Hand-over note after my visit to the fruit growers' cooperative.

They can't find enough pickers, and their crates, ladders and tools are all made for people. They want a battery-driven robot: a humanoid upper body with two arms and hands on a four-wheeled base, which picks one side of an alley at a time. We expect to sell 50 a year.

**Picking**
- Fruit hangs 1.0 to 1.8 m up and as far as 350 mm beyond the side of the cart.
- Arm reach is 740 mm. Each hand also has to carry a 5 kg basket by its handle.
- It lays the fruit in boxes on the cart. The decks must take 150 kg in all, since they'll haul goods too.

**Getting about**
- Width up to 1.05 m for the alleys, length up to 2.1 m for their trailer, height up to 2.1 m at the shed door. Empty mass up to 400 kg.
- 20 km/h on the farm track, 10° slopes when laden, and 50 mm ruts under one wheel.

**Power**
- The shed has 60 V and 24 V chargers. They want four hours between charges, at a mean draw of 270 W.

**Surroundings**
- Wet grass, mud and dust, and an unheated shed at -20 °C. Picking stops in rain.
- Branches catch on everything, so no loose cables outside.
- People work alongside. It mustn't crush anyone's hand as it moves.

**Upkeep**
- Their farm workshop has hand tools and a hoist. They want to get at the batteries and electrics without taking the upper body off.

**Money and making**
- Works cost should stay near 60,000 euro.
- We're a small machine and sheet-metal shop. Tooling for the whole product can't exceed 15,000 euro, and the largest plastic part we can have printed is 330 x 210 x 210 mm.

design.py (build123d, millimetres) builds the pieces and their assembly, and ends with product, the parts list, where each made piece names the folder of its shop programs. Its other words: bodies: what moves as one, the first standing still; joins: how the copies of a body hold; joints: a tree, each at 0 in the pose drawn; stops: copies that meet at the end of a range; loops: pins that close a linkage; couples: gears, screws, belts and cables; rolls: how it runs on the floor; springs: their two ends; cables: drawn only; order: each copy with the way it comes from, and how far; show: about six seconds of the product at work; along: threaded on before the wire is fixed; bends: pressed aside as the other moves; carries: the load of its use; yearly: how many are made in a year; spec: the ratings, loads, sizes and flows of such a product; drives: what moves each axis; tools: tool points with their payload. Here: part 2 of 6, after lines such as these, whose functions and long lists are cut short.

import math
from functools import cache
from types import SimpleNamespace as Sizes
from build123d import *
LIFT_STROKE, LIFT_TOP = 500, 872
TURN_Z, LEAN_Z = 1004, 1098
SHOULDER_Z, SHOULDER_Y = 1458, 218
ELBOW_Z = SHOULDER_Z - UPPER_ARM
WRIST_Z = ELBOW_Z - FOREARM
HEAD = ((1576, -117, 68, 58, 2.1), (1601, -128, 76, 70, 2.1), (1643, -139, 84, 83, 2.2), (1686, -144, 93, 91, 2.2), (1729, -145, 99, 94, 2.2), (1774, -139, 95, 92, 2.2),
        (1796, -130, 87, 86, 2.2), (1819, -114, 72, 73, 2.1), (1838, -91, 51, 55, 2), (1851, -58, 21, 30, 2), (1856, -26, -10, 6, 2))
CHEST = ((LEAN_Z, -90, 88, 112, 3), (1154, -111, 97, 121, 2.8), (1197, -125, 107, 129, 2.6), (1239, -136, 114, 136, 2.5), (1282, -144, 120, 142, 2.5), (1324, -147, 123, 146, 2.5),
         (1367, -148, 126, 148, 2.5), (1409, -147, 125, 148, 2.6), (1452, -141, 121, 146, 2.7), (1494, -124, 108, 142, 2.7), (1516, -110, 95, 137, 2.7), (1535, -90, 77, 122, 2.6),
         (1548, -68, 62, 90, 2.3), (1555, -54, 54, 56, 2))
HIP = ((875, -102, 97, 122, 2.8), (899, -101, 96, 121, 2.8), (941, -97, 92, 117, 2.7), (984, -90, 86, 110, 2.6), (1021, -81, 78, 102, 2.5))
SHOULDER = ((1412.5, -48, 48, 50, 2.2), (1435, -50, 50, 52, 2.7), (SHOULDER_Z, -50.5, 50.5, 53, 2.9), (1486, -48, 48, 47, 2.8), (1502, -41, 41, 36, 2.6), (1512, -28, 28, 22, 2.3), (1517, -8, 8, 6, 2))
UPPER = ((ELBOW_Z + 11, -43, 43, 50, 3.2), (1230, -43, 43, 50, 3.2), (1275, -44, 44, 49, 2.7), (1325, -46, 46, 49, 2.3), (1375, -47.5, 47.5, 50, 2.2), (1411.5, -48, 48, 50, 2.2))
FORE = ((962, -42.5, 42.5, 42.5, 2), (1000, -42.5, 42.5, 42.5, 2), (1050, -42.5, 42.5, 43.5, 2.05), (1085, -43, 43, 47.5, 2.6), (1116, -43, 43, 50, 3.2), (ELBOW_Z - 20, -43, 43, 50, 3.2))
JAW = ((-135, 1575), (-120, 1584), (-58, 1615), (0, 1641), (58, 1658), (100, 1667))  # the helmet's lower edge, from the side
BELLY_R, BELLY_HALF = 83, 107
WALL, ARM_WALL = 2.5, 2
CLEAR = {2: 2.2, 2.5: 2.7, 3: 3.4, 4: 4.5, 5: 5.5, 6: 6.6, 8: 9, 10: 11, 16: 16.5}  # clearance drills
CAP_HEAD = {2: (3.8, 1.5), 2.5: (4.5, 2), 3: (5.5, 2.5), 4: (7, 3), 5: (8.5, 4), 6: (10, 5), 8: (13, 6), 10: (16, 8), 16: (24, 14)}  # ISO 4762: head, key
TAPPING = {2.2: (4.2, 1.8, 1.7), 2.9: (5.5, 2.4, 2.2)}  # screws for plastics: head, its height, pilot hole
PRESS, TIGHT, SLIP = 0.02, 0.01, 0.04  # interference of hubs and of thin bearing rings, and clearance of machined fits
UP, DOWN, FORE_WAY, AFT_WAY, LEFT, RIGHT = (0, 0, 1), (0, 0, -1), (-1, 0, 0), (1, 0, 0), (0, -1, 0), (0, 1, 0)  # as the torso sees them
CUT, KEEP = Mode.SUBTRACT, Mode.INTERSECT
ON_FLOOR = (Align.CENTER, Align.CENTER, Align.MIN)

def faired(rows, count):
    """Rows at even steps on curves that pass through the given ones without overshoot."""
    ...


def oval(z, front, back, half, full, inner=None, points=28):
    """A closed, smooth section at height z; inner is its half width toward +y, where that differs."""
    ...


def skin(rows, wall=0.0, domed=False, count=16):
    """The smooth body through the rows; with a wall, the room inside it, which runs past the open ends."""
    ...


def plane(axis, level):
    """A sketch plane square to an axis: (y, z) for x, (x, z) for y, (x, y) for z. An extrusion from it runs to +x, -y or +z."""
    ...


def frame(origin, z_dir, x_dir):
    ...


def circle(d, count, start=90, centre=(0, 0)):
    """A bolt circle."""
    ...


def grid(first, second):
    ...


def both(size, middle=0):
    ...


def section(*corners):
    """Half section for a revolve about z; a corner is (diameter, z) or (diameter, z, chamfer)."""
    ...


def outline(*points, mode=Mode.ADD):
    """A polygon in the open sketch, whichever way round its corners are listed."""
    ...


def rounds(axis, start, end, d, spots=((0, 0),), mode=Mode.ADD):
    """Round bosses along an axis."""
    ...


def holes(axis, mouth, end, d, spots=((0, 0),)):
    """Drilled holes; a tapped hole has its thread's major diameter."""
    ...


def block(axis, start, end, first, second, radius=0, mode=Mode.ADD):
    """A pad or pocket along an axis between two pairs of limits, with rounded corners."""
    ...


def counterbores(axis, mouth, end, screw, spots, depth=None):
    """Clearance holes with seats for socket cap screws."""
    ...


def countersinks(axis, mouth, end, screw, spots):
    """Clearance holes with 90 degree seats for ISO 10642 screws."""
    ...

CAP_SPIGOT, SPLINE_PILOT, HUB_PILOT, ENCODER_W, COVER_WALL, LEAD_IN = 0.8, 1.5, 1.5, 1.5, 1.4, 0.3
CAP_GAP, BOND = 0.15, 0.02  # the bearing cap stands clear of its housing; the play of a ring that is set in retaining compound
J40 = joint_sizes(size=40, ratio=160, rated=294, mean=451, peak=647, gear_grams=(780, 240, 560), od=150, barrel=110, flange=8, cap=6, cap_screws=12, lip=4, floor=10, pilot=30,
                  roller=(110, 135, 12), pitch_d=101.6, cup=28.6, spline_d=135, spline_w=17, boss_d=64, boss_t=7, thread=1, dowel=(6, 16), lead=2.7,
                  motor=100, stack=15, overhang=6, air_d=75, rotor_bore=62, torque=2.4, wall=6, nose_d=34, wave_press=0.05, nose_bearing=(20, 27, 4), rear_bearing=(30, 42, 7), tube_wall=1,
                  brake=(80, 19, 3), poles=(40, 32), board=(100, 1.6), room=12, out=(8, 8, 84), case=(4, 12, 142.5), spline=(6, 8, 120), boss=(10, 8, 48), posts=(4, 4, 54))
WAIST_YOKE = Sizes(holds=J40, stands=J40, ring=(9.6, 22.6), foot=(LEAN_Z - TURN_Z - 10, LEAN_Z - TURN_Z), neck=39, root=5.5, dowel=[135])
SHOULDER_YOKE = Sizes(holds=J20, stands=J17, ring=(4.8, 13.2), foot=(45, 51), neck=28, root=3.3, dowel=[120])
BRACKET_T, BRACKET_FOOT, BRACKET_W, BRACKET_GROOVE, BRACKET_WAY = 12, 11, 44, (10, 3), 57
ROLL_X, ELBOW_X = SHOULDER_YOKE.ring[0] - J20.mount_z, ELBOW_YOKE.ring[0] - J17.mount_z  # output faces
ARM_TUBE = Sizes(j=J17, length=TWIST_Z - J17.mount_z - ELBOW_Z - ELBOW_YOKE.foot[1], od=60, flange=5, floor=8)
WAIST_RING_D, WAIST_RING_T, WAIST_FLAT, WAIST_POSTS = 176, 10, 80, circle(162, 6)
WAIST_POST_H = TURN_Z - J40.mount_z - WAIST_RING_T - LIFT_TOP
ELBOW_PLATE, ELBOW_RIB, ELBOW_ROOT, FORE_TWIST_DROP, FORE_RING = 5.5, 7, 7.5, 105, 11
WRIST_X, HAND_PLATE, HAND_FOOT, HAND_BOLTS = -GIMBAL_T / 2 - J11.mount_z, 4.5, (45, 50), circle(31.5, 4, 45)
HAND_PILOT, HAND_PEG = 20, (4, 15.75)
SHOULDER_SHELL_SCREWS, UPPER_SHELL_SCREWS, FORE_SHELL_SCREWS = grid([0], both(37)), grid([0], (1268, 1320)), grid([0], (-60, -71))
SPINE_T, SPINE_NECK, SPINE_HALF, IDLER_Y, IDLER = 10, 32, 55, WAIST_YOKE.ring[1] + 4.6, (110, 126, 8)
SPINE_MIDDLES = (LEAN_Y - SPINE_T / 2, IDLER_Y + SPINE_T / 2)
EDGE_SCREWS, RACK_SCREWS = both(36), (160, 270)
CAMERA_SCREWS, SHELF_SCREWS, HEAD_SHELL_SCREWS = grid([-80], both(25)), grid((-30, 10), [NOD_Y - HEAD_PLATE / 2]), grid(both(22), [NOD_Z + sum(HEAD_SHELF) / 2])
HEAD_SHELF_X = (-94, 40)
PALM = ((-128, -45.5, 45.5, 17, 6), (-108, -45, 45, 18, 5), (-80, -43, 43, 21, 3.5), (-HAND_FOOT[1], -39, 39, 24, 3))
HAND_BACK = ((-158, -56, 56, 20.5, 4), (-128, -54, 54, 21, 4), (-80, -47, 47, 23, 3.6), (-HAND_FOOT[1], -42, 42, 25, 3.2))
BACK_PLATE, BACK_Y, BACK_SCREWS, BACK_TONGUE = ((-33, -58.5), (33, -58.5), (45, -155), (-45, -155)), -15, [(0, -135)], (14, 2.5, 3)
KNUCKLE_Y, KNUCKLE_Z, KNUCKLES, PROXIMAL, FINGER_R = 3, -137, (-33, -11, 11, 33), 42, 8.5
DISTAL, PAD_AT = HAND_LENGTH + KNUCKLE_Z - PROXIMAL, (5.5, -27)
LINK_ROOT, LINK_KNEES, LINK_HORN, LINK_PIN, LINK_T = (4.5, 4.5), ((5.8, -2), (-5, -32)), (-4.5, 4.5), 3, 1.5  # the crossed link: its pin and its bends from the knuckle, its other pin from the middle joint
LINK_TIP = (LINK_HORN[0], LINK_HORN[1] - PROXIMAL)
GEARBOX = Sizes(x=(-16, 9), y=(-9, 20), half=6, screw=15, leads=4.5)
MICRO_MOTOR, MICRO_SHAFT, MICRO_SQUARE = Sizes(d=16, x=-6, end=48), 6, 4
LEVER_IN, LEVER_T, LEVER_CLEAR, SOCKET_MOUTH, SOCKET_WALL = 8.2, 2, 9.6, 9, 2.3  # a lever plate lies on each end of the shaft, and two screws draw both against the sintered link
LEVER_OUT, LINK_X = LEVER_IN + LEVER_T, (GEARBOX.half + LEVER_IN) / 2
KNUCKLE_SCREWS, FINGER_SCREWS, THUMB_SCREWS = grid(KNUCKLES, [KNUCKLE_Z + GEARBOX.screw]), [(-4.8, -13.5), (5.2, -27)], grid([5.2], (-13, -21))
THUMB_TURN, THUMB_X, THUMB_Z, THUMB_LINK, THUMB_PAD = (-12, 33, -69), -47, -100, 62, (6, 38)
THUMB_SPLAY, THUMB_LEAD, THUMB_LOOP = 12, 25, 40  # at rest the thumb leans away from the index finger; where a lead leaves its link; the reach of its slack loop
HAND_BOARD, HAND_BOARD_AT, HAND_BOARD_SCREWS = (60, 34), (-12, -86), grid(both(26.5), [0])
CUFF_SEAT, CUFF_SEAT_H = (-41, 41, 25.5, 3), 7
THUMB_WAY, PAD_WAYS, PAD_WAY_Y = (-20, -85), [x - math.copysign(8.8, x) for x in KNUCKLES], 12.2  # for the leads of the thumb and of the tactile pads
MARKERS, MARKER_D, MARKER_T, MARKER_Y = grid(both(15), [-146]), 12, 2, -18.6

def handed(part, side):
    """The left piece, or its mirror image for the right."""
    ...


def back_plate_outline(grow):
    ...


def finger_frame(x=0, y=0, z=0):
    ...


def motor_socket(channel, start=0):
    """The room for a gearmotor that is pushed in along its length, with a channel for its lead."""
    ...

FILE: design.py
@cache
def make_palm(side):
    if side > 0:
        return handed(make_palm(-1), side)
    (tx, ty, tz), top, (board_y, board_z) = THUMB_TURN, -HAND_FOOT[1], HAND_BOARD_AT
    board_screws, board_half = [(x, board_z + z) for x, z in HAND_BOARD_SCREWS], HAND_BOARD[0] / 2 + 1
    finger_socket, thumb_socket, ball = motor_socket(MICRO_MOTOR.end + 2), motor_socket(28, -40), GEARBOX.x[1] + SOCKET_WALL
    with BuildPart() as palm:
        add(skin(PALM, count=8))
        extrude(Face(oval(top, *CUFF_SEAT)), CUFF_SEAT_H, dir=DOWN)
        revolve(section((0, top), (HAND_PILOT - 0.2, top), (HAND_PILOT - 0.2, top + 3, 0.6), (0, top + 3)), Axis.Z)
        rounds("z", top, top + 3, HAND_PEG[0], [(HAND_PEG[1], 0)])
        with BuildSketch(plane("z", tz - LEVER_OUT)) as plan:  # the ball of the thumb
            outline(*[(tx + x, ty + y) for x, y in ((SOCKET_MOUTH, -ty), (SOCKET_MOUTH, ball), (26, ball), (MICRO_MOTOR.end + 3, 4.5), (MICRO_MOTOR.end + 3, -ty))])
            fillet(plan.vertices().filter_by(lambda v: v.X > 0 and v.Y > ty), 4)
        with BuildPart() as mound:
            extrude(plan.sketch, 2 * LEVER_OUT)
            fillet(mound.faces().filter_by(Axis.Z).edges().filter_by(lambda edge: edge.center().X > 0 and edge.center().Y > 1), 3)
        block("y", BACK_Y, -8.2, both(4), (BACK_SCREWS[0][1] - 4.5, -120), 3)  # for the back plate's screw
        extrude(back_plate_outline(0.15), 30, mode=CUT)
        block("y", BACK_Y, BACK_Y - BACK_TONGUE[1] - 0.2, both(BACK_TONGUE[0] / 2 + 0.2), both(BACK_TONGUE[2] + 0.3, BACK_PLATE[0][1]), mode=CUT)
        block("y", BACK_Y, -8, both(board_half), both(HAND_BOARD[1] / 2 + 1, board_z), 1, CUT)
        for half, end in ((board_half + 1.5, -70), (24, -60)):  # room for the leads and plugs
            block("y", BACK_Y, 14, both(half), (KNUCKLE_Z + MICRO_MOTOR.end - 1, end), 1.5, CUT)
        rounds("y", board_y, 14, 5, board_screws)
        holes("y", board_y, board_y + 10, TAPPING[2.2][2], board_screws)
        with Locations(*[finger_frame(x, KNUCKLE_Y, KNUCKLE_Z) for x in KNUCKLES]):
            add(finger_socket, mode=CUT)
        holes("y", KNUCKLE_Y + ball + 8, KNUCKLE_Y + ball, 6, KNUCKLE_SCREWS)
        countersinks("y", KNUCKLE_Y + ball, KNUCKLE_Y, 2.5, KNUCKLE_SCREWS)
        with Locations(frame(THUMB_TURN, DOWN, RIGHT)):
            add(thumb_socket, mode=CUT)
        countersinks("y", ty + ball, ty, 2.5, [(tx + GEARBOX.screw, tz)])
        holes("z", tz, tz - LEVER_OUT, 4, [(tx + 25.5, ty + GEARBOX.leads)])
        block("y", ty, 0, both(3.5, THUMB_WAY[0]), both(2.5, THUMB_WAY[1]), 1, CUT)
        holes("z", PALM[0][0], board_z - 3, 2.5, grid(PAD_WAYS, [PAD_WAY_Y]))
        holes("z", top, top - 6.5, 5, HAND_BOLTS)  # heat-set inserts
        holes("z", top + 3, board_z, 7)
        holes("y", BACK_Y, 0, TAPPING[2.2][2], BACK_SCREWS)
    return palm.part


@cache
def make_hand_back():
    """Its tongue slides under the cuff's seat; its lower end guards the knuckles."""
    width, thickness, length = BACK_TONGUE
    with BuildPart() as room:
        add(skin(HAND_BACK, 2, count=8))
        extrude(back_plate_outline(-2.5), 30, mode=KEEP)
        block("z", PALM[0][0], -200, both(60), both(60), mode=CUT)
    with BuildPart() as plate:
        add(skin(HAND_BACK, count=8))
        extrude(back_plate_outline(-0.15), 30, mode=KEEP)
        add(room.part, mode=CUT)
        block("y", BACK_Y, BACK_Y - thickness, both(width / 2), (BACK_PLATE[0][1] - 1, BACK_PLATE[0][1] + length))
        holes("y", BACK_Y, -30, 2.4, BACK_SCREWS)
        holes("y", BACK_Y - 3, -30, 4.8, BACK_SCREWS)
        holes("y", MARKER_Y, -30, MARKER_D + 0.4, MARKERS)
    return plate.part


def make_disc(d, thickness):
    with BuildPart() as disc:
        rounds("z", 0, thickness, d)
    return disc.part


def make_micro_motor():
    """Spur stages and a worm gear of module 0.5 in one box, and a coreless motor with its encoder. At 1.2 N m the wheel's teeth carry 170 N."""
    with BuildPart() as motor:
        block("z", *both(GEARBOX.half), GEARBOX.x, GEARBOX.y)
        for radius, end in ((6, 0), (GEARBOX.x[1] - 0.5, -1)):
            fillet(motor.edges().filter_by(Axis.Z).group_by(Axis.Y)[0].sort_by(Axis.X)[end], radius)
        rounds("y", GEARBOX.y[1], MICRO_MOTOR.end, MICRO_MOTOR.d, [(MICRO_MOTOR.x, 0)])
        holes("z", *both(GEARBOX.half), MICRO_SHAFT + SLIP)
        holes("z", GEARBOX.half, 0, LINK_PIN + SLIP, [LINK_ROOT])  # the link's pin goes in with retaining compound
        holes("x", GEARBOX.x[1], GEARBOX.x[1] - 5, 2.5, [(GEARBOX.screw, 0)])
    return motor.part


def square_hole(side, start, end, pilot=0):
    if pilot:
        holes("z", start, end, pilot)
    else:
        block("z", start, end, both((side - PRESS) / 2), both((side - PRESS) / 2), mode=CUT)


def make_micro_shaft():
    with BuildPart() as shaft:
        rounds("z", *both(LEVER_IN), MICRO_SHAFT)
        block("z", *both(LEVER_OUT), both(MICRO_SQUARE / 2), both(MICRO_SQUARE / 2))
        ends = shaft.edges().group_by(Axis.Z)
        chamfer(ends[0] + ends[-1], LEAD_IN)
    return shaft.part


def make_lever(thumb, threaded, pilot=0):
    """One of a pair, 18.4 apart: a prying moment of 1.2 N m presses each square with 10 MPa, and that torque with 66. With a pilot: before the square is broached."""
    screws = THUMB_SCREWS if thumb else FINGER_SCREWS
    with BuildPart() as lever:
        with BuildSketch() as side:
            if thumb:
                outline((-7.5, 6), (FINGER_R, 6), (FINGER_R, -24.5), (2, -24.5))
                fillet(side.vertices().group_by(Axis.Y)[0], 3)
                fillet(side.vertices().group_by(Axis.Y)[-1], 5.5)
            else:
                with Locations((0, -PROXIMAL / 2)):
                    SlotCenterToCenter(PROXIMAL, 2 * FINGER_R, rotation=90)
        extrude(amount=LEVER_T)
        square_hole(MICRO_SQUARE, 0, LEVER_T, pilot)
        (holes if threaded else countersinks)("z", LEVER_T, 0, 2, screws)
        if not thumb:
            holes("z", 0, LEVER_T, LINK_PIN - PRESS, [(0, -PROXIMAL)])
    return lever.part


def make_proximal_phalanx():
    """Lies between the two levers; the crossed link runs in its side."""
    with BuildPart() as bone:
        block("x", *both(LEVER_IN), both(FINGER_R), (-LEVER_CLEAR, 11.2 - PROXIMAL), 1.5)
        with BuildSketch(plane("x", GEARBOX.half)):
            outline((0.3, -9), (9.5, -9), (1.1, -32), (-8.1, -32))
        extrude(amount=LEVER_IN, mode=CUT)
        holes("x", *both(LEVER_IN), CLEAR[2], FINGER_SCREWS)
    return bone.part


def make_distal_phalanx():
    """The link's pin is bonded through the whole tongue and shut in between the levers: a 30 N bump on the pad presses the nylon with 21 MPa."""
    with BuildPart() as bone:
        with BuildSketch(plane("x", -FINGER_R)) as side:
            outline((-7.5, 0), (7.5, 0), (PAD_AT[0], -14), (PAD_AT[0], -DISTAL), (-4.5, -DISTAL))
            fillet(side.vertices().group_by(Axis.Y)[0], 4.5)
            Circle(7.5)
            with Locations(LINK_HORN):
                Circle(4.3)
        extrude(amount=2 * FINGER_R)
        block("y", -10, 10, both(FINGER_R), (-DISTAL, 20), 7, KEEP)
        for face, out in ((GEARBOX.half, FINGER_R), (0.25 - LEVER_IN, -FINGER_R)):
            block("x", face, out, both(10), (-FINGER_R - 2.5, 10), mode=CUT)
        holes("x", *both(FINGER_R), LINK_PIN + 0.25)
        holes("x", *both(FINGER_R), LINK_PIN + 0.1, [LINK_HORN])
    return bone.part


def make_finger_link():
    """Bent round the gearmotor's shaft and the middle joint's pin."""
    path = [Vector(p) for p in (LINK_ROOT, *LINK_KNEES, LINK_TIP)]
    with BuildPart() as link:
        with BuildSketch():
            for start, end in zip(path, path[1:]):
                SlotCenterPoint((start + end) / 2, end, 4)
            with Locations(LINK_ROOT, LINK_TIP):
                Circle(3.1)
        extrude(amount=LINK_T)
        holes("z", 0, LINK_T, LINK_PIN + 0.1, [LINK_ROOT, LINK_TIP])
    return link.part


def make_thumb_base():
    """Its arm lies between the levers of the turning motor, its leg between those of the first flexing motor."""
    tx, _, tz = THUMB_TURN
    (low, high), leg_x = both(LEVER_IN, tz), THUMB_X + FINGER_R
    with BuildPart() as base:
        with BuildSketch(plane("y", LEVER_IN)) as side:
            outline((tx - LEVER_CLEAR, high), (leg_x + 1, high), (THUMB_X - 3, THUMB_Z + 19), (THUMB_X + 3.8, THUMB_Z + LEVER_CLEAR), (leg_x, THUMB_Z + LEVER_CLEAR), (leg_x, low), (tx - LEVER_CLEAR, low))
            fillet(side.vertices(), 1.5)
        extrude(amount=2 * LEVER_IN)
        holes("z", low, high, CLEAR[2], [(tx + along, -beside) for beside, along in THUMB_SCREWS])
        holes("y", *both(LEVER_IN), CLEAR[2], [(THUMB_X + beside, THUMB_Z - along) for beside, along in THUMB_SCREWS])
    return base.part


def thumb_frame(y, link):
    """Of the gearmotor in the thumb's first or second link."""
    return frame((THUMB_X, y, THUMB_Z), RIGHT, AFT_WAY) * Rot(0, 0, THUMB_SPLAY) * Pos(0, link * THUMB_LINK)


def thumb_segment(length, face, radius):
    """A case round a gearmotor, in that motor's frame; its gripping side steps down to that face."""
    back, front = GEARBOX.x[0] - SOCKET_WALL, GEARBOX.x[1] + SOCKET_WALL
    room = motor_socket(THUMB_LEAD + 1)
    with BuildPart() as bone:
        with BuildSketch() as side:
            outline((back, SOCKET_MOUTH), (front, SOCKET_MOUTH), (front, 21.5), (face, 27), (face, length), (back + 2, length))
            fillet(side.vertices().group_by(Axis.Y)[-1], radius)
        extrude(amount=LEVER_OUT, both=True)
        block("y", 0, length, (back, front), both(LEVER_OUT), 4, KEEP)
        add(room, mode=CUT)
        countersinks("x", front, 0, 2.5, [(GEARBOX.screw, 0)])
        block("x", 0, front, (GEARBOX.y[1], THUMB_LEAD + 3), both(3.5), mode=CUT)
        holes("z", *both(LEVER_OUT), 4.5, [(GEARBOX.leads, THUMB_LEAD - 0.5)])
    return bone.part


def make_thumb_metacarpal():
    with BuildPart() as bone:
        add(thumb_segment(THUMB_LINK - LEVER_CLEAR, FINGER_R, 2))
        for level in (LEVER_IN, -LEVER_OUT):
            with BuildSketch(plane("z", level)):  # seats for the next joint's levers
                outline(*[(x, THUMB_LINK + y) for x, y in ((-7.8, 6), (12, 6), (12, -25), (1.8, -25))])
            extrude(amount=LEVER_T, mode=CUT)
        holes("z", *both(LEVER_OUT), CLEAR[2], [(x, THUMB_LINK + y) for x, y in THUMB_SCREWS])
    return bone.part


def make_thumb_tip():
    return thumb_segment(MICRO_MOTOR.end + 6, THUMB_PAD[0], 5)


def make_pad(length, width, thickness, radius):
    with BuildPart() as pad:
        block("z", 0, thickness, both(length / 2), both(width / 2), radius)
    return pad.part


# ---------------------------------------------------------------- shells and bellows, in the torso's or the left arm's frame
# Shells part at x = 0 into a front (way -1) and a back (way 1); screws go in from the back. Boss places are (y, z)
BOSS_FLOOR, SEAM = 3, 1.2
SHOULDER_BOSSES, UPPER_BOSSES, FORE_BOSSES = [(-46, 1445), (37, 1417.5)], [*grid(both(43), (1388, 1317)), (-44, 1232)], [(-39, 1083), (34, 1064)]
HEAD_BOSSES, CHEST_BOSSES, HIP_BOSSES = grid(both(22), [1790]), [*grid(both(135), [1345]), *grid(both(118), [1205])], [*grid(both(112), [910]), *grid(both(102), [980])]
EAR_Z, EAR_Y, EAR_RING_D, EAR_DISC_D, EAR_DEPTH = 1743, 99.5, 65, 55, 3
VISOR_Z, VISOR_END, VISOR_R, VISOR_X, VISOR_T, VISOR_ARC, VISOR_LAP = (1713, 1776), -84, 90, -34, 2, 122, 4
CROWN_LINE = ((-125, 1793), (-85, 1797), (-45, 1812), (-8, 1820), (30, 1810), (80, 1790))
MICROPHONE, EAR_SEAM_D, HIP_SEAM_Z = (-131, 1632), 106, 880
NECK_TOP, NECK_FOOT, NECK_D = 1595, 1557, (97, 112)
SOCKET, SOCKET_EYE, SOCKET_Y, DIAPHRAGM_T = (93, 76), 51, 136, 1.5
CHEST_LEVELS = (1000, 1175, 1372, 1600)  # the chest is sintered in three lengths, bonded at these heights
CHEST_POSTS, RACK_T = [*grid(both(78), [1425]), *grid(both(40), [1195])], 5
VENT_AT, VENT_PITCH, VENTS = (89, 1274), 7.8, 11
STOP_SEAT = frame((98, 0, 1479), (math.cos(math.radians(20)), 0, math.sin(math.radians(20))), RIGHT)
SPEAKER_AT, SPEAKER_D = (-132, 1262), 50
DISPLAY, DISPLAY_SEAT = (121, 74, 4), frame((-85.5, 0, 982), (-math.cos(math.radians(11)), 0, math.sin(math.radians(11))), RIGHT)
CROOK, SLEEVE_END = math.tan(math.radians(24.5)), 54  # the bevels that let the elbow close by 130 degrees
UPPER_SCALLOP, FORE_SCALLOP = ((44, 1183), (34, 1191), (24, 1204), (12, 1213), (0, 1216)), ((44, 1154), (35, 1147), (25, 1135), (12, 1128.5), (0, 1127))
SCALLOP_RIM = (4, 0.7)  # width and depth of the step round the elbow's opening
COLLAR_SLOTS = grid((43, 47), [1025])
BULGE_Z, CUFF_LIP = (968, 1050), (41.9, 22, 24)  # the cuff ring's lip: its radius, and its faces above the wrist
CUFF_NECK, CUFF_BAND = (39.3, 40.3), (16, 19.8)  # its radii, and the heights between which the wrist bellows is bonded to it
PLEATS, PLEAT_PITCH, PLEAT_ROOT, PLEAT_CREST = 4, 8, (40.6, 40.6), (44.5, 50)  # half sizes along x and y


def hollowed(rows, wall, bosses, size=2.2, domed=False, count=16):
    """The room inside a shell, less the bosses that join its halves."""
    with BuildPart() as room:
        add(skin(rows, wall, domed, count))
        rounds("x", -160, 160, TAPPING[size][0] + 3.8, bosses, CUT)
    return room.part


def boss_holes(bosses, size=2.2):
    head, _, pilot = TAPPING[size]
    holes("x", 0, -4 * size, pilot, bosses)
    holes("x", 0, BOSS_FLOOR, size + 0.3, bosses)
    holes("x", BOSS_FLOOR, 160, head + 1, bosses)


def post_holes(foot, screw, spots):
    """A post stands on a link at x = foot; its screw goes in from outside."""
    way = math.copysign(1, foot)
    holes("x", foot - way, foot + way * BOSS_FLOOR, CLEAR[screw], spots)
    holes("x", foot + way * BOSS_FLOOR, way * 160, CAP_HEAD[screw][0] + 0.6, spots)


def half_shell(whole, way, side=-1):
    with BuildPart() as shell:
        add(whole)
        split(bisect_by=Plane.YZ, keep=Keep.TOP if way > 0 else Keep.BOTTOM)
    return handed(shell.part, side)


def pleated(rings):
    """A bellows: ruled faces from ring to ring, round the whole wall."""
    with BuildPart() as bellows:
        add(Solid(Shell([Face.make_surface_from_curves(a.edge(), b.edge()) for a, b in zip(rings, rings[1:] + rings[:1])])).fix())
    return bellows.part


@cache
def helmet():
    with BuildPart() as visor_frame:
        block("z", VISOR_Z[0] - VISOR_LAP, VISOR_Z[1] + VISOR_LAP, (-160, VISOR_END + 8), both(110))
        holes("z", 1700, 1800, 2 * VISOR_R + 0.1, [(VISOR_X, 0)])
    with BuildPart() as room:
        add(hollowed(HEAD, WALL, HEAD_BOSSES, 2.9, True, 20))
        add(visor_frame.part, mode=CUT)
        rounds("x", HEAD_SHELF_X[1], 110, 9, HEAD_SHELL_SCREWS, CUT)
        rounds("x", -150, MICROPHONE[0] + 5, 10, [(0, MICROPHONE[1])], CUT)
    with BuildPart() as crown_lines:
        with BuildSketch(plane("y", 110)):
            for rise in (0, 7):
                with BuildLine():
                    low, high = (Spline(*[(x, z + rise + step) for x, z in CROWN_LINE]) for step in (0, SEAM))
                    Line(low @ 0, high @ 0)
                    Line(low @ 1, high @ 1)
                make_face()
            with BuildLine():  # the step behind each end of the visor
                near, far = (ThreePointArc((VISOR_END + x, VISOR_Z[0] + 0.5), (VISOR_END + x - 6, sum(VISOR_Z) / 2), (VISOR_END + x, VISOR_Z[1] - 0.5)) for x in (1, 10))
                Line(near @ 0, far @ 0)
                Line(near @ 1, far @ 1)
            make_face()
        extrude(amount=220)
        add(skin(HEAD, 0.7, True, 20), mode=CUT)
    with BuildPart() as shell:
        add(skin(HEAD, count=20))
        for side in (-1, 1):
            with BuildSketch(plane("z", EAR_Z)):
                with BuildLine():
                    blend = ThreePointArc((60, side * 79.5), (46, side * 90), (EAR_RING_D / 2 + 4, side * EAR_Y))
                    Polyline(blend @ 1, (0, side * EAR_Y), (0, side * 60), (50, side * 60), blend @ 0)
                make_face()
            revolve(axis=Axis((0, 0, EAR_Z), RIGHT))
        add(room.part, mode=CUT)
        add(crown_lines.part, mode=CUT)
        with BuildSketch(plane("y", 110)):
            with BuildLine():
                Spline(*JAW)
                Polyline(JAW[-1], (JAW[-1][0], 1550), (JAW[0][0], 1550), JAW[0])
            make_face()
            with BuildLine():
                end = ThreePointArc((VISOR_END + 3, VISOR_Z[0]), (VISOR_END - 3, sum(VISOR_Z) / 2), (VISOR_END + 3, VISOR_Z[1]))
                Polyline(end @ 1, (-160, VISOR_Z[1]), (-160, VISOR_Z[0]), end @ 0)
            make_face()
        extrude(amount=220, mode=CUT)
        for side in (-1, 1):
            holes("y", side * EAR_Y, side * (EAR_Y - EAR_DEPTH), EAR_RING_D + 0.4, [(0, EAR_Z)])
        holes("y", -EAR_Y, EAR_Y, 5, [(0, EAR_Z - 30)])  # leads of the light rings
        holes("x", -150, MICROPHONE[0], 2.5, [(0, MICROPHONE[1])])
        holes("x", MICROPHONE[0], MICROPHONE[0] + 5, 6.2, [(0, MICROPHONE[1])])
        boss_holes(HEAD_BOSSES, 2.9)
        post_holes(HEAD_SHELF_X[1], 3, HEAD_SHELL_SCREWS)
    return shell.part


def make_head_shell(way):
    """The seam runs round the front of each ear, which is whole on the back shell."""
    with BuildPart() as behind:
        block("x", 0, 160, both(160), both(200, EAR_Z))
        for side in (-1, 1):
            rounds("y", side * 50, side * 160, EAR_SEAM_D + SEAM * (way < 0), [(0, EAR_Z)])
    with BuildPart() as shell:
        add(helmet())
        add(behind.part, mode=KEEP if way > 0 else CUT)
    return shell.part


def jaw_point(turn):
    """Radius and height at which the helmet's lower edge lies in that direction from the neck."""
    c, s = math.cos(turn), math.sin(turn)
    rows = faired(HEAD, 300)
    for r in range(50, 140):
        (x0, z0), (x1, z1) = next(pair for pair in zip(JAW, JAW[1:]) if r * c <= pair[1][0])
        z = z0 + (z1 - z0) * (r * c - x0) / (x1 - x0)
        _, front, back, half, full = min(rows, key=lambda row: abs(row[0] - z))
        if abs((2 * r * c - front - back) / (back - front)) ** full + abs(r * s / half) ** full > 1:
            return r, z + 2


def make_neck_cowl(way):
    sections = []
    for k in range(13):
        turn = math.radians(15 * k - 90 * way)
        (r, z), neck = jaw_point(turn), NECK_D[0] / 2
        run, rise = r - neck, z - NECK_TOP
        poles = (neck, NECK_TOP), (neck + 1, NECK_TOP + 15 + 0.2 * rise), (r - 0.6 * run, z + 5 - 0.35 * rise), (r, z)
        with BuildSketch(Plane((0, 0, 0), (math.cos(turn), math.sin(turn), 0), (math.sin(turn), -math.cos(turn), 0))) as strip:
            with BuildLine():
                outer = Bezier(*poles)
                inner = Bezier(*[(a + da, b + db) for (a, b), (da, db) in zip(poles, ((-2.2, 0), (-2.6, 2.4), (-1.2, 2.6), (0, 4)))])
                Line(outer @ 0, inner @ 0)
                Line(outer @ 1, inner @ 1)
            make_face()
        sections.append(strip.sketch.face())
    with BuildPart() as cowl:
        loft(sections)
        add(skin(HEAD, WALL + 0.1, True, 20), mode=KEEP)
    return cowl.part


def make_visor():
    with BuildPart() as visor:
        with BuildSketch(Plane.XZ.rotated((0, 0, 180 - VISOR_ARC / 2))):
            with Locations((VISOR_R - VISOR_T / 2, 0)):
                Rectangle(VISOR_T, VISOR_Z[1] - VISOR_Z[0] + 2 * VISOR_LAP)
        revolve(axis=Axis.Z, revolution_arc=VISOR_ARC)
    return visor.part


def make_neck_bellows():
    steps = [(k + f) / 6 for k in range(6) for f in (0, 0.25, 0.5, 0.75)] + [1]
    outer = [(NECK_D[0] + (NECK_D[1] - NECK_D[0]) * (1 - f) ** 2 - 4 * (k % 4 > 1), (NECK_TOP - 0.5 - NECK_FOOT) * f) for k, f in enumerate(steps)]
    with BuildPart() as bellows:
        revolve(section(*outer, *[(d - 3, z) for d, z in outer[::-1]]), Axis.Z)
    return bellows.part


def make_shoulder_bellows():
    steps = [(k + f) / 6 for k in range(6) for f in (0, 0.2, 0.45, 0.75)] + [1]
    rows = [(SOCKET[0] - 0.5 + (SOCKET_EYE - SOCKET[0]) * f, SOCKET[1] - 0.5 + (SOCKET_EYE - SOCKET[1]) * f, 2.6 * min(k // 4, 5) + 3.5 * (k % 4 > 1 or f == 1)) for k, f in enumerate(steps)]
    return pleated([oval(z + DIAPHRAGM_T, -a, a, b, 2) for a, b, z in rows] + [oval(z, -a, a, b, 2) for a, b, z in rows[::-1]])


def make_elbow_bellows():
    rows = []
    for z, root in [(-SLEEVE_END, 0), *[(7 * k + dz, dz > 2) for k in range(-7, 8) for dz in (-1, 1, 2.8, 4.2)][:-2], (SLEEVE_END, 0)]:
        bare = -17 < z < 9  # between the two shells the ribs stand out to their faces
        a, b = (40.5, 45) if root else (42.7, 49.5) if bare else (40.9, 47.9)
        rows.append((z, a, b, b - 25.7 * max(abs(z) - 14, 0) / (SLEEVE_END - 14)))
    return pleated([oval(z, -a, a, b, 3.2, c) for z, a, b, c in rows] + [oval(z, 1 - a, a - 1, b - 1, 3.2, c - 1) for z, a, b, c in rows[::-1]])


def make_wrist_bellows():
    """Pulled flat, its deep-pleated sides are 142 long, of which wrist 2 takes 122 at 90 degrees; its front and back are 95, of which wrist 1 takes 91."""
    (start, top), neck = CUFF_BAND, CUFF_NECK[1] + 1 + BOND
    seat = CUFF_SEAT[1] + 1.05, CUFF_SEAT[2] + 1.05, CUFF_SEAT[3]
    rows = [(top, 0, neck, neck, 2), (start, -0.9, neck, neck, 2)]  # height, rise of the inside, half sizes, fullness
    for k, (drop, rise, half) in grid(range(PLEATS), ((0.7, -0.9, PLEAT_CREST), (5.3, 0.9, PLEAT_CREST), (6, 0.9, PLEAT_ROOT), (PLEAT_PITCH, -0.9, PLEAT_ROOT))):
        rows.append((start - k * PLEAT_PITCH - drop, rise, *half, 2.4))
    rows += [(-18, -0.7, 43.5, 42, 2.4), (-40, 0, 44, 37, 2.6), (-43, 0, 44.5, 36, 2.7), (-46, 0.5, 42.5, 32, 2.9), (-HAND_FOOT[1] - 1, 0.5, *seat), (-HAND_FOOT[1] - CUFF_SEAT_H, 0, *seat)]
    return pleated([oval(z, -a, a, b, n) for z, _, a, b, n in rows] + [oval(z + rise, 1 - a, a - 1, b - 1, n) for z, rise, a, b, n in rows[::-1]])


def make_cuff_ring():
    """Carries the wrist bellows' upper end. Its rigid lip is shut in the forearm's groove, where it turns with the wrist."""
    (lip, low, high), (bore, neck), end = CUFF_LIP, CUFF_NECK, CUFF_BAND[0]
    with BuildPart() as ring:
        revolve(section((2 * bore, end), (2 * neck, end, LEAD_IN), (2 * neck, low), (2 * lip, low), (2 * lip, high, LEAD_IN), (2 * bore, high)), Axis.Z)
    return ring.part


def socket(start, end, grow, mode):
    with BuildSketch(plane("y", max(start, end))) as sketch:
        with Locations((0, SHOULDER_Z)):
            Ellipse(SOCKET[0] + grow, SOCKET[1] + grow)
    extrude(sketch.sketch, abs(end - start), mode=mode)


@cache
def trunk():
    speaker = [(0, SPEAKER_AT[1])]
    with BuildPart() as room:
        add(hollowed(CHEST, WALL, CHEST_BOSSES, 2.9, True, 24))
        socket(WALL - SOCKET_Y, SOCKET_Y - WALL, -WALL, Mode.ADD)
        for side in (-1, 1):
            socket(side * (SOCKET_Y - WALL), side * 170, WALL + 1, CUT)
        rounds("x", SPINE_HALF + RACK_T, 140, 11, CHEST_POSTS, CUT)
        rounds("x", -160, SPEAKER_AT[0], SPEAKER_D + 4, speaker, CUT)
        with Locations(STOP_SEAT * Pos(0, 0, -WALL)):
            Cylinder(24, 40, align=ON_FLOOR, mode=CUT)
    with BuildPart() as panel_lines:  # round the breast plate and the service hatch
        for start, end, half, heights, radius in ((-170, -60, 62, (1197, 1406), 30), (60, 130, 45, (1108, 1172), 10)):
            block("x", start, end, both(half), heights, radius)
            block("x", start, end, both(half - 2), (heights[0] + 2, heights[1] - 2), radius - 2, CUT)
        add(skin(CHEST, 0.9, True, 24), mode=CUT)
    with BuildPart() as shell:
        add(skin(CHEST, count=24))
        socket(-SOCKET_Y, SOCKET_Y, 1, Mode.ADD)
        rounds("z", NECK_FOOT - 10, NECK_FOOT, NECK_D[1] + 2)
        add(room.part, mode=CUT)
        add(panel_lines.part, mode=CUT)
        for side in (-1, 1):
            socket(side * SOCKET_Y, side * 170, 0, CUT)
        holes("y", -SOCKET_Y, SOCKET_Y, 120, [(0, SHOULDER_Z)])
        holes("z", NECK_FOOT, NECK_FOOT - 12, NECK_D[0])
        with BuildSketch(plane("y", 160)):
            with Locations(*[(VENT_AT[0] + 0.2 * k, VENT_AT[1] + VENT_PITCH * k) for k in range(VENTS)]):
                Rectangle(25, 3.8, rotation=16)
        extrude(amount=320, mode=CUT)
        with Locations(STOP_SEAT):
            Cylinder(21.5, 40, align=ON_FLOOR, mode=CUT)
            Cylinder(22.3 / 2, 12, mode=CUT)  # IEC 60947-5-1 panel hole
        holes("x", SPEAKER_AT[0], SPEAKER_AT[0] - 2, SPEAKER_D - 6, speaker)
        holes("x", -160, SPEAKER_AT[0], 3, speaker + circle(14, 6, centre=speaker[0]) + circle(28, 10, centre=speaker[0]))
        boss_holes(CHEST_BOSSES, 2.9)
        post_holes(SPINE_HALF + RACK_T, 4, CHEST_POSTS)
    return shell.part


def make_chest_shell(way, tier):
    with BuildPart() as shell:
        add(trunk())
        block("z", *CHEST_LEVELS[tier:tier + 2], (0, way * 200), both(200), mode=KEEP)
    return shell.part


def belly_ball(wall, mode):
    """A body of revolution about the lean axis, so that the chest's rim slides over it."""
    turns = [math.radians(15 * k) for k in range(1, 12)]
    r, half = BELLY_R - wall, BELLY_HALF - wall
    reach = [(math.sin(t) ** 3 + abs(math.cos(t)) ** 3) ** (-1 / 3) for t in turns]
    with BuildSketch(Plane.YZ) as sketch:
        with BuildLine():
            rim = Spline((half, LEAN_Z), *[(half * q * math.cos(t), LEAN_Z + r * q * math.sin(t)) for t, q in zip(turns, reach)], (-half, LEAN_Z), tangents=((0, 1), (0, -1)))
            Line(rim @ 0, rim @ 1)
        make_face()
    revolve(sketch.sketch, Axis((0, 0, LEAN_Z), RIGHT), mode=mode)

@cache
def belly():
    with BuildPart() as room:
        belly_ball(WALL, Mode.ADD)
        rounds("z", TURN_Z, LEAN_Z - 40, 118 - 2 * WALL)
        for way in (-1, 1):
            rounds("x", way * J40.od / 2, way * 100, 11, [(sum(WAIST_YOKE.ring) / 2, LEAN_Z)], CUT)
    with BuildPart() as shell:
        belly_ball(0, Mode.ADD)
        rounds("z", TURN_Z + 3, LEAN_Z - 50, 118)
        add(room.part, mode=CUT)
        with BuildSketch(plane("y", 50)):  # the spine plates swing in this opening
            outline((0, LEAN_Z), (-120, LEAN_Z + 36), (-120, LEAN_Z + 120), (108, LEAN_Z + 120))
        extrude(amount=130, mode=CUT)
        for x, z in COLLAR_SLOTS:
            block("y", -50, 50, both(1.25, x), both(3.5, z), mode=CUT)
        for way in (-1, 1):
            post_holes(way * J40.od / 2, 4, [(sum(WAIST_YOKE.ring) / 2, LEAN_Z)])
    return shell.part


def make_belly_shell(way):
    return half_shell(belly(), way)


@cache
def hips():
    top, post = HIP[-1][0], [(0, LIFT_TOP + WAIST_POST_H + WAIST_RING_T / 2)]
    dish = lambda drop: section((0, top - 10 - drop), (126, top - 10 - drop), (150, top - 0.5 - drop), (300, top - 0.5 - drop), (300, top + 20), (0, top + 20))
    with BuildPart() as room:
        add(hollowed(HIP, WALL, HIP_BOSSES, 2.9, count=8))
        revolve(dish(WALL), Axis.Z, mode=CUT)
        for way in (-1, 1):
            rounds("x", way * WAIST_FLAT, way * 120, 11, post, CUT)
        with BuildSketch(Plane(DISPLAY_SEAT).offset(-WALL)):
            Rectangle(DISPLAY[0] + 8, DISPLAY[1] + 8)
        extrude(amount=20, mode=CUT)
    with BuildPart() as shell:
        add(skin(HIP, count=8))
        with BuildSketch(Plane(DISPLAY_SEAT)) as seat:
            RectangleRounded(DISPLAY[0] + 1, DISPLAY[1] + 1, 4.5)
        extrude(amount=-14)
        extrude(seat.sketch, 15, mode=CUT)
        revolve(dish(0), Axis.Z, mode=CUT)
        add(room.part, mode=CUT)
        with BuildSketch(Plane(DISPLAY_SEAT)):
            RectangleRounded(DISPLAY[0] - 24, DISPLAY[1] - 20, 4)
        extrude(amount=-12, mode=CUT)
        holes("z", top, top - 20, 121)
        with BuildSketch(plane("z", HIP_SEAM_Z)):  # the line above the hem
            _, front, back, half, full = HIP[0]
            Rectangle(300, 300)
            add(Face(oval(0, front + 0.8, back - 0.8, half - 0.8, full)), mode=CUT)
        extrude(amount=SEAM, mode=CUT)
        boss_holes(HIP_BOSSES, 2.9)
        for way in (-1, 1):
            post_holes(way * WAIST_FLAT, 4, post)
    return shell.part


def make_hip_shell(way):
    return half_shell(hips(), way)


def bracket_sweep(start, end, mode):
    """The sector that the shoulder bracket sweeps as the arm rolls from -20 to 120 degrees."""
    low, high = Vector(1, 0).rotate(Axis.Z, -20), Vector(1, 0).rotate(Axis.Z, 120)
    under, over = low.rotate(Axis.Z, -90) * (BRACKET_W / 2 + 1.5), high.rotate(Axis.Z, 90) * (BRACKET_W / 2 + 1.5)
    with BuildSketch(plane("x", start)) as sketch:
        outline(*[p + Vector(0, SHOULDER_Z) for p in (under, under + low * 100, Vector(100, 100), over + high * 100, over)])
    extrude(sketch.sketch, end - start, mode=mode)


@cache
def shoulder_cap():
    posts = [(y, SHOULDER_Z + z) for y, z in SHOULDER_SHELL_SCREWS]
    with BuildPart() as room:
        add(hollowed(SHOULDER, ARM_WALL, SHOULDER_BOSSES, domed=True))
        rounds("x", SHOULDER_YOKE.ring[1], 60, 8.5, posts, CUT)
    with BuildPart() as shell:
        add(skin(SHOULDER))
        add(room.part, mode=CUT)
        bracket_sweep(ROLL_X - BRACKET_T - 1, ROLL_X + 1, CUT)
        with BuildSketch(plane("z", SHOULDER_Z + 1)):  # the line round the cap
            _, front, back, half, full = SHOULDER[2]
            Rectangle(140, 140)
            add(Face(oval(0, front + 0.6, back - 0.6, half - 0.6, full)), mode=CUT)
        extrude(amount=SEAM, mode=CUT)
        boss_holes(SHOULDER_BOSSES)
        post_holes(SHOULDER_YOKE.ring[1], 3, posts)
    return shell.part


def make_shoulder_shell(way, side):
    """The back reaches forward to the bracket's slot, so that both halves go on past the bracket."""
    with BuildPart() as rear:
        block("x", 0, 70, both(70), both(70, SHOULDER_Z))
        bracket_sweep(ROLL_X, 0, Mode.ADD)
    with BuildPart() as shell:
        add(shoulder_cap())
        add(rear.part, mode=KEEP if way > 0 else CUT)
    return handed(shell.part, side)


def make_shoulder_brush(side):
    """Closes the bracket's slot above the bracket, which parts its pile as the arm rolls."""
    with BuildPart() as brush:
        add(skin(SHOULDER, 0.2, True))
        add(skin(SHOULDER, ARM_WALL - 0.3, True), mode=CUT)
        bracket_sweep(ROLL_X - BRACKET_T - 1, ROLL_X + 1, KEEP)
        block("x", -60, 0, (0, 70), (SHOULDER_Z - 60, SHOULDER_Z + BRACKET_W / 2 + 0.3), mode=CUT)
    return handed(brush.part, side)


def crook(way, wall=0.0):
    """Bevels the inner side above (way 1) or below the elbow; a room keeps a wall beyond the bellows."""
    start = SLEEVE_END - 1 if wall else 0
    with BuildSketch(plane("x", -60)) as sketch:
        outline((start * CROOK - wall, ELBOW_Z + way * start), (150 * CROOK - wall, ELBOW_Z + way * 150), (80, ELBOW_Z + way * start))
    extrude(sketch.sketch, 120, mode=CUT)


def scallop(points, rows):
    """Half of the opening over the elbow, with its stepped rim."""
    width, depth = SCALLOP_RIM
    with BuildSketch(plane("y", 0)) as opening:
        with BuildLine():
            edge = Spline(*points, *[(-x, z) for x, z in points[-2::-1]])
            Line(edge @ 0, edge @ 1)
        make_face()
    with BuildPart() as room:
        extrude(opening.sketch.moved(Pos(0, 0, math.copysign(width, points[-1][1] - ELBOW_Z))), 60, dir=LEFT)
        add(skin(rows, depth), mode=CUT)
        extrude(opening.sketch, 60, dir=LEFT)
    return room.part


@cache
def upper_arm():
    with BuildPart() as room:
        add(hollowed(UPPER, ARM_WALL, UPPER_BOSSES))
        crook(1, 1.1 * ARM_WALL - 0.4)
        rounds("x", ARM_TUBE.od / 2, 60, 10, UPPER_SHELL_SCREWS, CUT)
    with BuildPart() as shell:
        add(skin(UPPER))
        crook(1)
        add(room.part, mode=CUT)
        add(scallop(UPPER_SCALLOP, UPPER), mode=CUT)
        boss_holes(UPPER_BOSSES)
        post_holes(ARM_TUBE.od / 2, 3, UPPER_SHELL_SCREWS)
    return shell.part


def make_upper_arm_shell(way, side):
    return half_shell(upper_arm(), way, side)


@cache
def forearm():
    posts, radius, end = [(y, ELBOW_Z + z) for y, z in FORE_SHELL_SCREWS], FORE[0][2], FORE[0][0]
    with BuildPart() as room:
        add(hollowed(FORE, ARM_WALL, FORE_BOSSES))
        crook(-1, 1.1 * ARM_WALL - 0.4)
        rounds("x", ELBOW_X - ELBOW_PLATE, -60, 9, posts, CUT)
    with BuildPart() as shell:
        add(skin(FORE))
        for rise, inset in ((2, 0), (4, 6)):  # the stepped bulges at front and back
            low, high = BULGE_Z[0] + inset, BULGE_Z[1] - inset
            with BuildPart():
                revolve(section((0, low), (2 * (radius + rise), low, 1.2), (2 * (radius + rise), high, 1.2), (0, high)), Axis.Z)
                block("x", -60, 60, both(36 - inset), (low - 0.5, high + 0.5), 16 - inset, KEEP)
        revolve(section((0, end - 1), (2 * radius + 2, end - 1, 0.5), (2 * radius + 2, end + 4.5, 0.5), (0, end + 4.5)), Axis.Z)  # the bead at the wrist
        crook(-1)
        add(room.part, mode=CUT)
        holes("z", WRIST_Z + CUFF_LIP[1] - 0.2, WRIST_Z + CUFF_LIP[2] + 0.2, 2 * CUFF_LIP[0] + 0.6)
        add(scallop(FORE_SCALLOP, FORE), mode=CUT)
        boss_holes(FORE_BOSSES)
        post_holes(ELBOW_X - ELBOW_PLATE, 3, posts)
    return shell.part


def make_forearm_shell(way, side):
    return half_shell(forearm(), way, side)


# ---------------------------------------------------------------- equipment in the upper body
FAN_AT, FAN, ARM_CONTROLLER, ARM_CONTROLLERS = (-12, 1312), (60, 15, 50), (70, 44, 22), [(-12, 1232), (-12, 1394)]
FAN_SCREWS = grid(both(FAN[2] / 2), both(FAN[2] / 2))


def unit_screws(size, centre=(0, 0)):
    return grid(both(size[0] / 2 + 6, centre[0]), [centre[1]] if size[1] < 80 else both(size[1] / 2 - 15, centre[1]))


def make_rack_plate():
    with BuildPart() as plate:
        block("z", 0, RACK_T, both(86), (1185, 1435), 8)
        holes("z", RACK_T, 0, FAN[0] - 4, [FAN_AT])
        holes("z", RACK_T, 0, CLEAR[4], grid(SPINE_MIDDLES, [LEAN_Z + z for z in RACK_SCREWS]))
        holes("z", RACK_T, 0, 4, CHEST_POSTS + grid(*[both(FAN[2] / 2, c) for c in FAN_AT]) + [p for c in ARM_CONTROLLERS for p in unit_screws(ARM_CONTROLLER, c)])
    return plate.part


def make_unit(size, fins=0):
    """A cased electronic unit on a flange."""
    length, width, height = size
    with BuildPart() as unit:
        block("z", 0, height, both(length / 2), both(width / 2), 3)
        block("z", 0, 2, both(length / 2 + 12), both(width / 2), 3)
        for k in range(fins):
            block("z", height - 8, height, both(length), both(2.5, (k + 0.5 - fins / 2) * 9), mode=CUT)
        holes("z", 0, 2, CLEAR[4], unit_screws(size))
    return unit.part


def make_fan():
    side, depth, pitch = FAN
    with BuildPart() as fan:
        block("z", 0, depth, both(side / 2), both(side / 2), 4)
        holes("z", 0, depth, side - 3)
        rounds("z", 0, depth - 1, 26)
        with Locations((0, 0, 1)):
            Box(side - 1, 3, 2)
        with Locations((0, 0, depth / 2 + 1)):
            with PolarLocations(19.5, 7):
                Box(15, 13, 1, rotation=(40, 0, 0))
        holes("z", 0, depth, CLEAR[4], grid(both(pitch / 2), both(pitch / 2)))
    return fan.part


def make_stereo_camera(length):
    with BuildPart() as camera:
        block("x", -16, 16, both(length / 2), (0, 40), 5)
        holes("x", -16, -13, 20, grid(both(length / 2 - 20), [20]))
        block("x", -16, -14, both(12), both(7, 20), 2, CUT)
        holes("z", 0, 10, 4, [(0, y) for _, y in CAMERA_SCREWS])
    return camera.part


def make_panel_fitting(thread, head, height, depth):
    """A round button, switch or socket: the panel's face is z = 0."""
    with BuildPart() as fitting:
        stem = [(thread + 7, 0), (thread + 7, 5), (thread, 5), (thread, height - 11), (head, height - 11)] if height > 20 else [(head, 0)]
        revolve(section((0, -depth), (thread - 2, -depth), (thread - 2, -14), (thread, -14), (thread, 0), *stem, (head, height, 1.5), (0, height)), Axis.Z)
    return fitting.part


def make_speaker():
    with BuildPart() as speaker:
        revolve(section((0, 5), (14, 6), (SPEAKER_D - 7, 0), (SPEAKER_D, 0), (SPEAKER_D, 3), (28, 10), (28, 19), (0, 19)), Axis.Z)
    return speaker.part


# ---------------------------------------------------------------- lift, about the ball screw's axis
LIFT_X = -12  # from the torso's axis
COLUMN_W, COLUMN_Y, COLUMN_Z, PLATE_T = 148, 88, (176, 826), 12
RAIL_SCREWS, BLOCKS_Z, BLOCK = grid([0], range(201, 826, 60)), (213, 289), (44, 74, 30)  # size 20 profile rail
BLOCK_SCREWS = grid(both(16), both(18))
MAST_Y, MAST_W, MAST_Z = COLUMN_Y - BLOCK[2] - PLATE_T, 90, (184, LIFT_TOP - PLATE_T)
BRIDGE_Z, NUT_BLOCK_Z, THREAD_TOP = (205, 230), (293, 317), 840
WALL_X, WALL_SCREWS, BRIDGE_SCREWS = (COLUMN_W - PLATE_T) / 2, (250, 420, 590, 770), both(25)
COLUMN_BOLTS, NUT_BLOCK_SCREWS, MAST_TOP_SCREWS, MAST_COVER_SCREWS = both(52), grid(both(33), [sum(NUT_BLOCK_Z) / 2]), both(30), (350, 595, 835)
NUT_SCREWS = [p for p in circle(47, 8, 0) if abs(p[1]) < 20]  # DIN 69051 flange
THRUST_BEARING, THRUST_CAP_SCREWS = (15, 32, 18), circle(44, 4, 45)
LIFT_SPAN, LIFT_TEETH, LIFT_PULLEY_Z, SERVO_Z, SERVO_SCREWS = 110, 26, 185, 215, circle(70, 4, 45)  # 60 mm servo flange
STOP_PIN, STOP_PAD, DOG, DOG_X, DOG_Z, DOG_SCREWS = (10, 26), (10, 3), (20, 40, 25), 35, 220, grid([0], both(11))
STOP_REACH = DOG[1] / 2 + STOP_PAD[1] + STOP_PIN[0] / 2
STOP_PINS = grid([DOG_X], (DOG_Z - STOP_REACH, DOG_Z + STOP_REACH + LIFT_STROKE))  # a padded dog on each mast plate runs between two pins, inside the column
TARGETS, TARGET_X = list(zip(both(MAST_Y + PLATE_T / 2), (270, 190))), 58  # a steel screw head on the edge of each mast plate; each switch has its own lane
LIMIT_SWITCHES, SWITCH_X = [(y, z + travel) for (y, z), travel in zip(TARGETS, (0, LIFT_STROKE))], TARGET_X + 1  # they switch about 4 before the stops
SCREW_BRAKE, SCREW_BRAKE_Z, SCREW_BRAKE_WAY, THREAD_START = (56, 24), BRIDGE_Z[1] + 6, (38, 243), 264
SERVO_SLIDE, PULLEY_H, SHIM_T, WIPER_T = 4, 12, 3, 2
# The column's head is a trip collar on two springs. A finger under the table pushes it down: after 4 mm two sensors drop the safety relay,
# and from 150 mm/s the lift stands 15 mm later. The collar gives 28 mm, and presses with 21 to 44 N
TRIP_Z, TRIP_T, TRIP_GAP, TRIP_TRAVEL, TRIP_STOP_Z = (760, 857), 1, 1, 28, 771
TRIP_X, TRIP_Y = COLUMN_W / 2 + TRIP_GAP + TRIP_T, COLUMN_Y + PLATE_T + TRIP_GAP + TRIP_T
TRIP_HOLES = {CLEAR[6]: grid(both(67), (823, 840)), CLEAR[8]: grid(both(58), [847])}
TRIP_SPRING = Sizes(wire=0.9, outer=8.5, coils=32, free=105, fitted=70, x=35, peg=(6, 10))
TRIP_SPRING_Z = TRIP_Z[1] - TRIP_T - TRIP_SPRING.fitted
TRIP_SENSORS, TRIP_SENSOR_L, TRIP_WAYS = grid(both(72), [790]), 22, grid(both(72), [620])
GLIDE, GLIDE_AT = (60, 12, 0.8), grid(both(55), [794])


def make_column_plate():
    """z = 0 is the rail's seat."""
    with BuildPart() as plate:
        block("z", 0, PLATE_T, both(COLUMN_W / 2), COLUMN_Z)
        holes("z", 0, PLATE_T, 5, [*RAIL_SCREWS, (0, TRIP_STOP_Z)])
        holes("z", 0, PLATE_T, 10, grid(COLUMN_BOLTS, (LOWER_Z, UPPER_Z)))
        holes("z", 0, PLATE_T, STOP_PIN[0] - PRESS, STOP_PINS)
        holes("z", 0, PLATE_T, 11, NUT_BLOCK_SCREWS)  # the nut block's screws go in through these
        counterbores("z", PLATE_T, 0, 6, grid(both(WALL_X), WALL_SCREWS))
        holes("y", COLUMN_Z[1], TRIP_SPRING_Z, TRIP_SPRING.outer + 0.5, [(TRIP_SPRING.x, PLATE_T / 2)])
    return plate.part


def make_column_wall():
    """z = 0 is its inner face."""
    with BuildPart() as wall:
        block("z", 0, PLATE_T, both(COLUMN_Y), (BRIDGE_Z[1], COLUMN_Z[1]))
        holes("z", 0, PLATE_T, CLEAR[5], [SCREW_BRAKE_WAY, *TRIP_WAYS])
        for window in ((380, 500), (530, 650)):
            block("z", 0, PLATE_T, both(55), window, 15, CUT)
        holes("z", 0, PLATE_T, 8, LIMIT_SWITCHES + TRIP_SENSORS)
        holes("y", BRIDGE_Z[1], BRIDGE_Z[1] + 20, 6, grid(BRIDGE_SCREWS, [PLATE_T / 2]))
        for side in (-1, 1):
            holes("x", side * COLUMN_Y, side * (COLUMN_Y - 18), 6, grid(WALL_SCREWS, [PLATE_T / 2]))
    return wall.part


def make_mast_plate():
    with BuildPart() as plate:
        block("z", 0, PLATE_T, both(MAST_W / 2), MAST_Z)
        counterbores("z", PLATE_T, 0, 5, [(x, z + middle) for middle in BLOCKS_Z for x, z in BLOCK_SCREWS])
        holes("z", 0, PLATE_T, CLEAR[6], NUT_BLOCK_SCREWS + [(-DOG_X, DOG_Z + z) for _, z in DOG_SCREWS])
        holes("y", MAST_Z[1], MAST_Z[1] - 19, 6, grid((*MAST_TOP_SCREWS, 0), [PLATE_T / 2]))
        for side in (-1, 1):
            holes("x", side * MAST_W / 2, side * (MAST_W / 2 - 10), 4, grid(MAST_COVER_SCREWS, [PLATE_T / 2]))
            holes("x", side * MAST_W / 2, side * (MAST_W / 2 - 15), 6, [(TARGETS[side > 0][1], PLATE_T / 2)])
    return plate.part


def make_mast_cover():
    with BuildPart() as cover:
        block("z", 0, SKIN_T, both(MAST_Y + PLATE_T), (NUT_BLOCK_Z[1] + 20, MAST_Z[1] - 1), 2)
        holes("z", 0, SKIN_T, CLEAR[4], grid(both(MAST_Y + PLATE_T / 2), MAST_COVER_SCREWS))
    return cover.part


def make_stop_dog():
    width, length, height = DOG
    with BuildPart() as dog:
        block("z", 0, height, both(width / 2), both(length / 2))
        holes("z", 0, 16, 6, DOG_SCREWS)
    return dog.part


def make_trip_collar():
    """Two screw heads in its slots end its travel; as it sinks, its windows come before the sensors."""
    (low, top), slot = TRIP_Z, CAP_HEAD[5][0] + 0.5
    front, rear = ((TRIP_X, y, top) for y in both(TRIP_Y))
    with BuildPart() as collar:
        add(folded([across(front, rear), skirt(*across(front), low), skirt(*across(rear), low), *mirrored(skirt(front, rear, low))], (0, 0, low), TRIP_T))
        block("z", top, top - TRIP_T, both(MAST_W / 2 + SKIN_T + 4), both(MAST_Y + PLATE_T + 2), 1, CUT)
        for d, spots in TRIP_HOLES.items():
            holes("y", *both(TRIP_Y), d, spots)
        with BuildSketch(plane("y", TRIP_Y)):
            with Locations((0, TRIP_STOP_Z + TRIP_TRAVEL / 2)):
                SlotOverall(TRIP_TRAVEL + CAP_HEAD[5][0], slot, rotation=90)
        extrude(amount=2 * TRIP_Y, mode=CUT)
        for y, z in TRIP_SENSORS:
            block("x", TRIP_X, TRIP_X - TRIP_T, both(8, y), (z + 3, z + TRIP_TRAVEL + 8), 1, CUT)
    return collar.part


def make_mast_wiper():
    """Roofs the trip collar and lies on the mast; the covers' screws pass in its corners."""
    half_x, half_y = MAST_W / 2 + SKIN_T, MAST_Y + PLATE_T
    with BuildPart() as wiper:
        block("z", 0, WIPER_T, both(TRIP_X - 2 * TRIP_T), both(TRIP_Y - 2 * TRIP_T), 1)
        block("z", 0, WIPER_T, both(half_x + 0.1), both(half_y + 0.1), mode=CUT)
        for y in both(half_y - PLATE_T / 2):
            block("z", 0, WIPER_T, both(half_x + 2.6), both(4.2, y), 1, CUT)
    return wiper.part


def make_column_shim():
    """One of a set in steps of 0.5, picked to fill the gap between the column and the welded frame."""
    with BuildPart() as shim:
        block("z", 0, SHIM_T, both(COLUMN_W / 2), both(TUBE / 2 - 2), 3)
        holes("z", 0, SHIM_T, CLEAR[10], grid(COLUMN_BOLTS, [0]))
    return shim.part


def make_nut_block():
    with BuildPart() as nut_block:
        block("z", *NUT_BLOCK_Z, both(MAST_W / 2), both(MAST_Y))
        holes("z", *NUT_BLOCK_Z, 36 + SLIP)
        holes("z", *NUT_BLOCK_Z, 6, NUT_SCREWS)
        for side in (-1, 1):
            holes("y", side * MAST_Y, side * (MAST_Y - 18), 6, NUT_BLOCK_SCREWS)
    return nut_block.part


def make_lift_bridge():
    with BuildPart() as bridge:
        block("z", *BRIDGE_Z, both(COLUMN_W / 2), both(38))
        block("z", BRIDGE_Z[0], SERVO_Z, (0, LIFT_SPAN + 37), both(38))
        holes("z", BRIDGE_Z[1], BRIDGE_Z[1] - THRUST_BEARING[2], THRUST_BEARING[1])
        holes("z", *BRIDGE_Z, 27)
        holes("z", *BRIDGE_Z, 4, THRUST_CAP_SCREWS)
        holes("z", *BRIDGE_Z, CLEAR[6], grid(both(WALL_X), BRIDGE_SCREWS))
        with BuildSketch(plane("z", BRIDGE_Z[0])):  # the servo slides to tension the belt
            with Locations((LIFT_SPAN, 0)):
                SlotCenterToCenter(SERVO_SLIDE, 50.1)
                with Locations(*SERVO_SCREWS):
                    SlotCenterToCenter(SERVO_SLIDE, CLEAR[5])
        extrude(amount=SERVO_Z - BRIDGE_Z[0], mode=CUT)
    return bridge.part


def make_thrust_cap():
    with BuildPart() as cap:
        revolve(section((27, 0), (54, 0, 0.5), (54, 6, 0.5), (27, 6)), Axis.Z)
        holes("z", 6, 0, CLEAR[4], THRUST_CAP_SCREWS)
    return cap.part


def make_lift_table():
    """In the torso's frame."""
    with BuildPart() as table:
        block("z", 0, PLATE_T, (-99, 80), both(104), 6)
        holes("z", 0, PLATE_T, 70)
        holes("z", PLATE_T, 0, 6, WAIST_POSTS)
        counterbores("z", PLATE_T, 0, 6, table_screws())
        for x, y in grid(both(79, LIFT_X), both(104)):
            block("z", 0, 2, both(5, x), both(5, y), 4, CUT)  # notches under its edges
    return table.part


def table_screws():
    return grid([LIFT_X + x for x in (*MAST_TOP_SCREWS, 0)], both(MAST_Y + PLATE_T / 2))


def rail_section(grow):
    half = [(10 + grow, 0), (10 + grow, 6), (7.3 + grow, 9), (7.3 + grow, 11), (10 + grow, 13.5), (10 + grow, 17.5 + grow)]
    return half + [(-x, z) for x, z in half[::-1]]


def make_rail():
    with BuildPart() as rail:
        with BuildSketch(plane("y", COLUMN_Z[1])):
            outline(*rail_section(0))
        extrude(amount=COLUMN_Z[1] - COLUMN_Z[0])
        counterbores("z", 17.5, 0, 5, RAIL_SCREWS, 8.5)
    return rail.part


def make_rail_block():
    width, length, height = BLOCK
    with BuildPart() as carriage:
        with BuildSketch(plane("y", length / 2)):
            outline((-width / 2, 4.6), (width / 2, 4.6), (width / 2, height), (-width / 2, height))
            outline(*rail_section(0.04), mode=CUT)
        extrude(amount=length)
        holes("z", height, height - 6, 5, BLOCK_SCREWS)
    return carriage.part


def flatted(d, start, end, mode=Mode.ADD):
    """A shaft end or bore along z with a driving flat."""
    with BuildSketch(plane("z", start)) as sketch:
        Circle(d / 2)
        with Locations((0, d / 2)):
            Rectangle(d, min(d / 4, 4), mode=CUT)
    extrude(sketch.sketch, end - start, mode=mode)


def make_ball_screw():
    with BuildPart() as spindle:
        rounds("z", THREAD_START, THREAD_TOP, 20)
        flatted(20, BRIDGE_Z[1], THREAD_START)  # drives the brake's disc
        rounds("z", LIFT_PULLEY_Z + PULLEY_H, BRIDGE_Z[1], THRUST_BEARING[0])
        flatted(12, LIFT_PULLEY_Z + 0.5, LIFT_PULLEY_Z + PULLEY_H)
        holes("z", LIFT_PULLEY_Z, LIFT_PULLEY_Z + 15.5, 5)
    return spindle.part


def make_screw_brake():
    d, height = SCREW_BRAKE
    with BuildPart() as brake:
        revolve(section((27, 0), (d, 0, 1), (d, height, 1), (27, height), (27, 8), (38.6, 8), (38.6, 4), (27, 4)), Axis.Z)
        holes("z", 0, height, CLEAR[4], THRUST_CAP_SCREWS)
    return brake.part


def make_screw_brake_disc():
    with BuildPart() as disc:
        rounds("z", 1, 16, 26)
        rounds("z", 4.15, 7.85, 38)
        flatted(20 + SLIP, 0, 16, CUT)
    return disc.part


def make_ball_nut():
    with BuildPart() as nut:
        rounds("z", -10, 0, 58)
        block("z", -10, 0, both(30), both(22), mode=KEEP)
        rounds("z", 0, 41, 36)
        holes("z", -10, 41, 20)
        holes("z", -10, 0, CLEAR[6], NUT_SCREWS)
    return nut.part
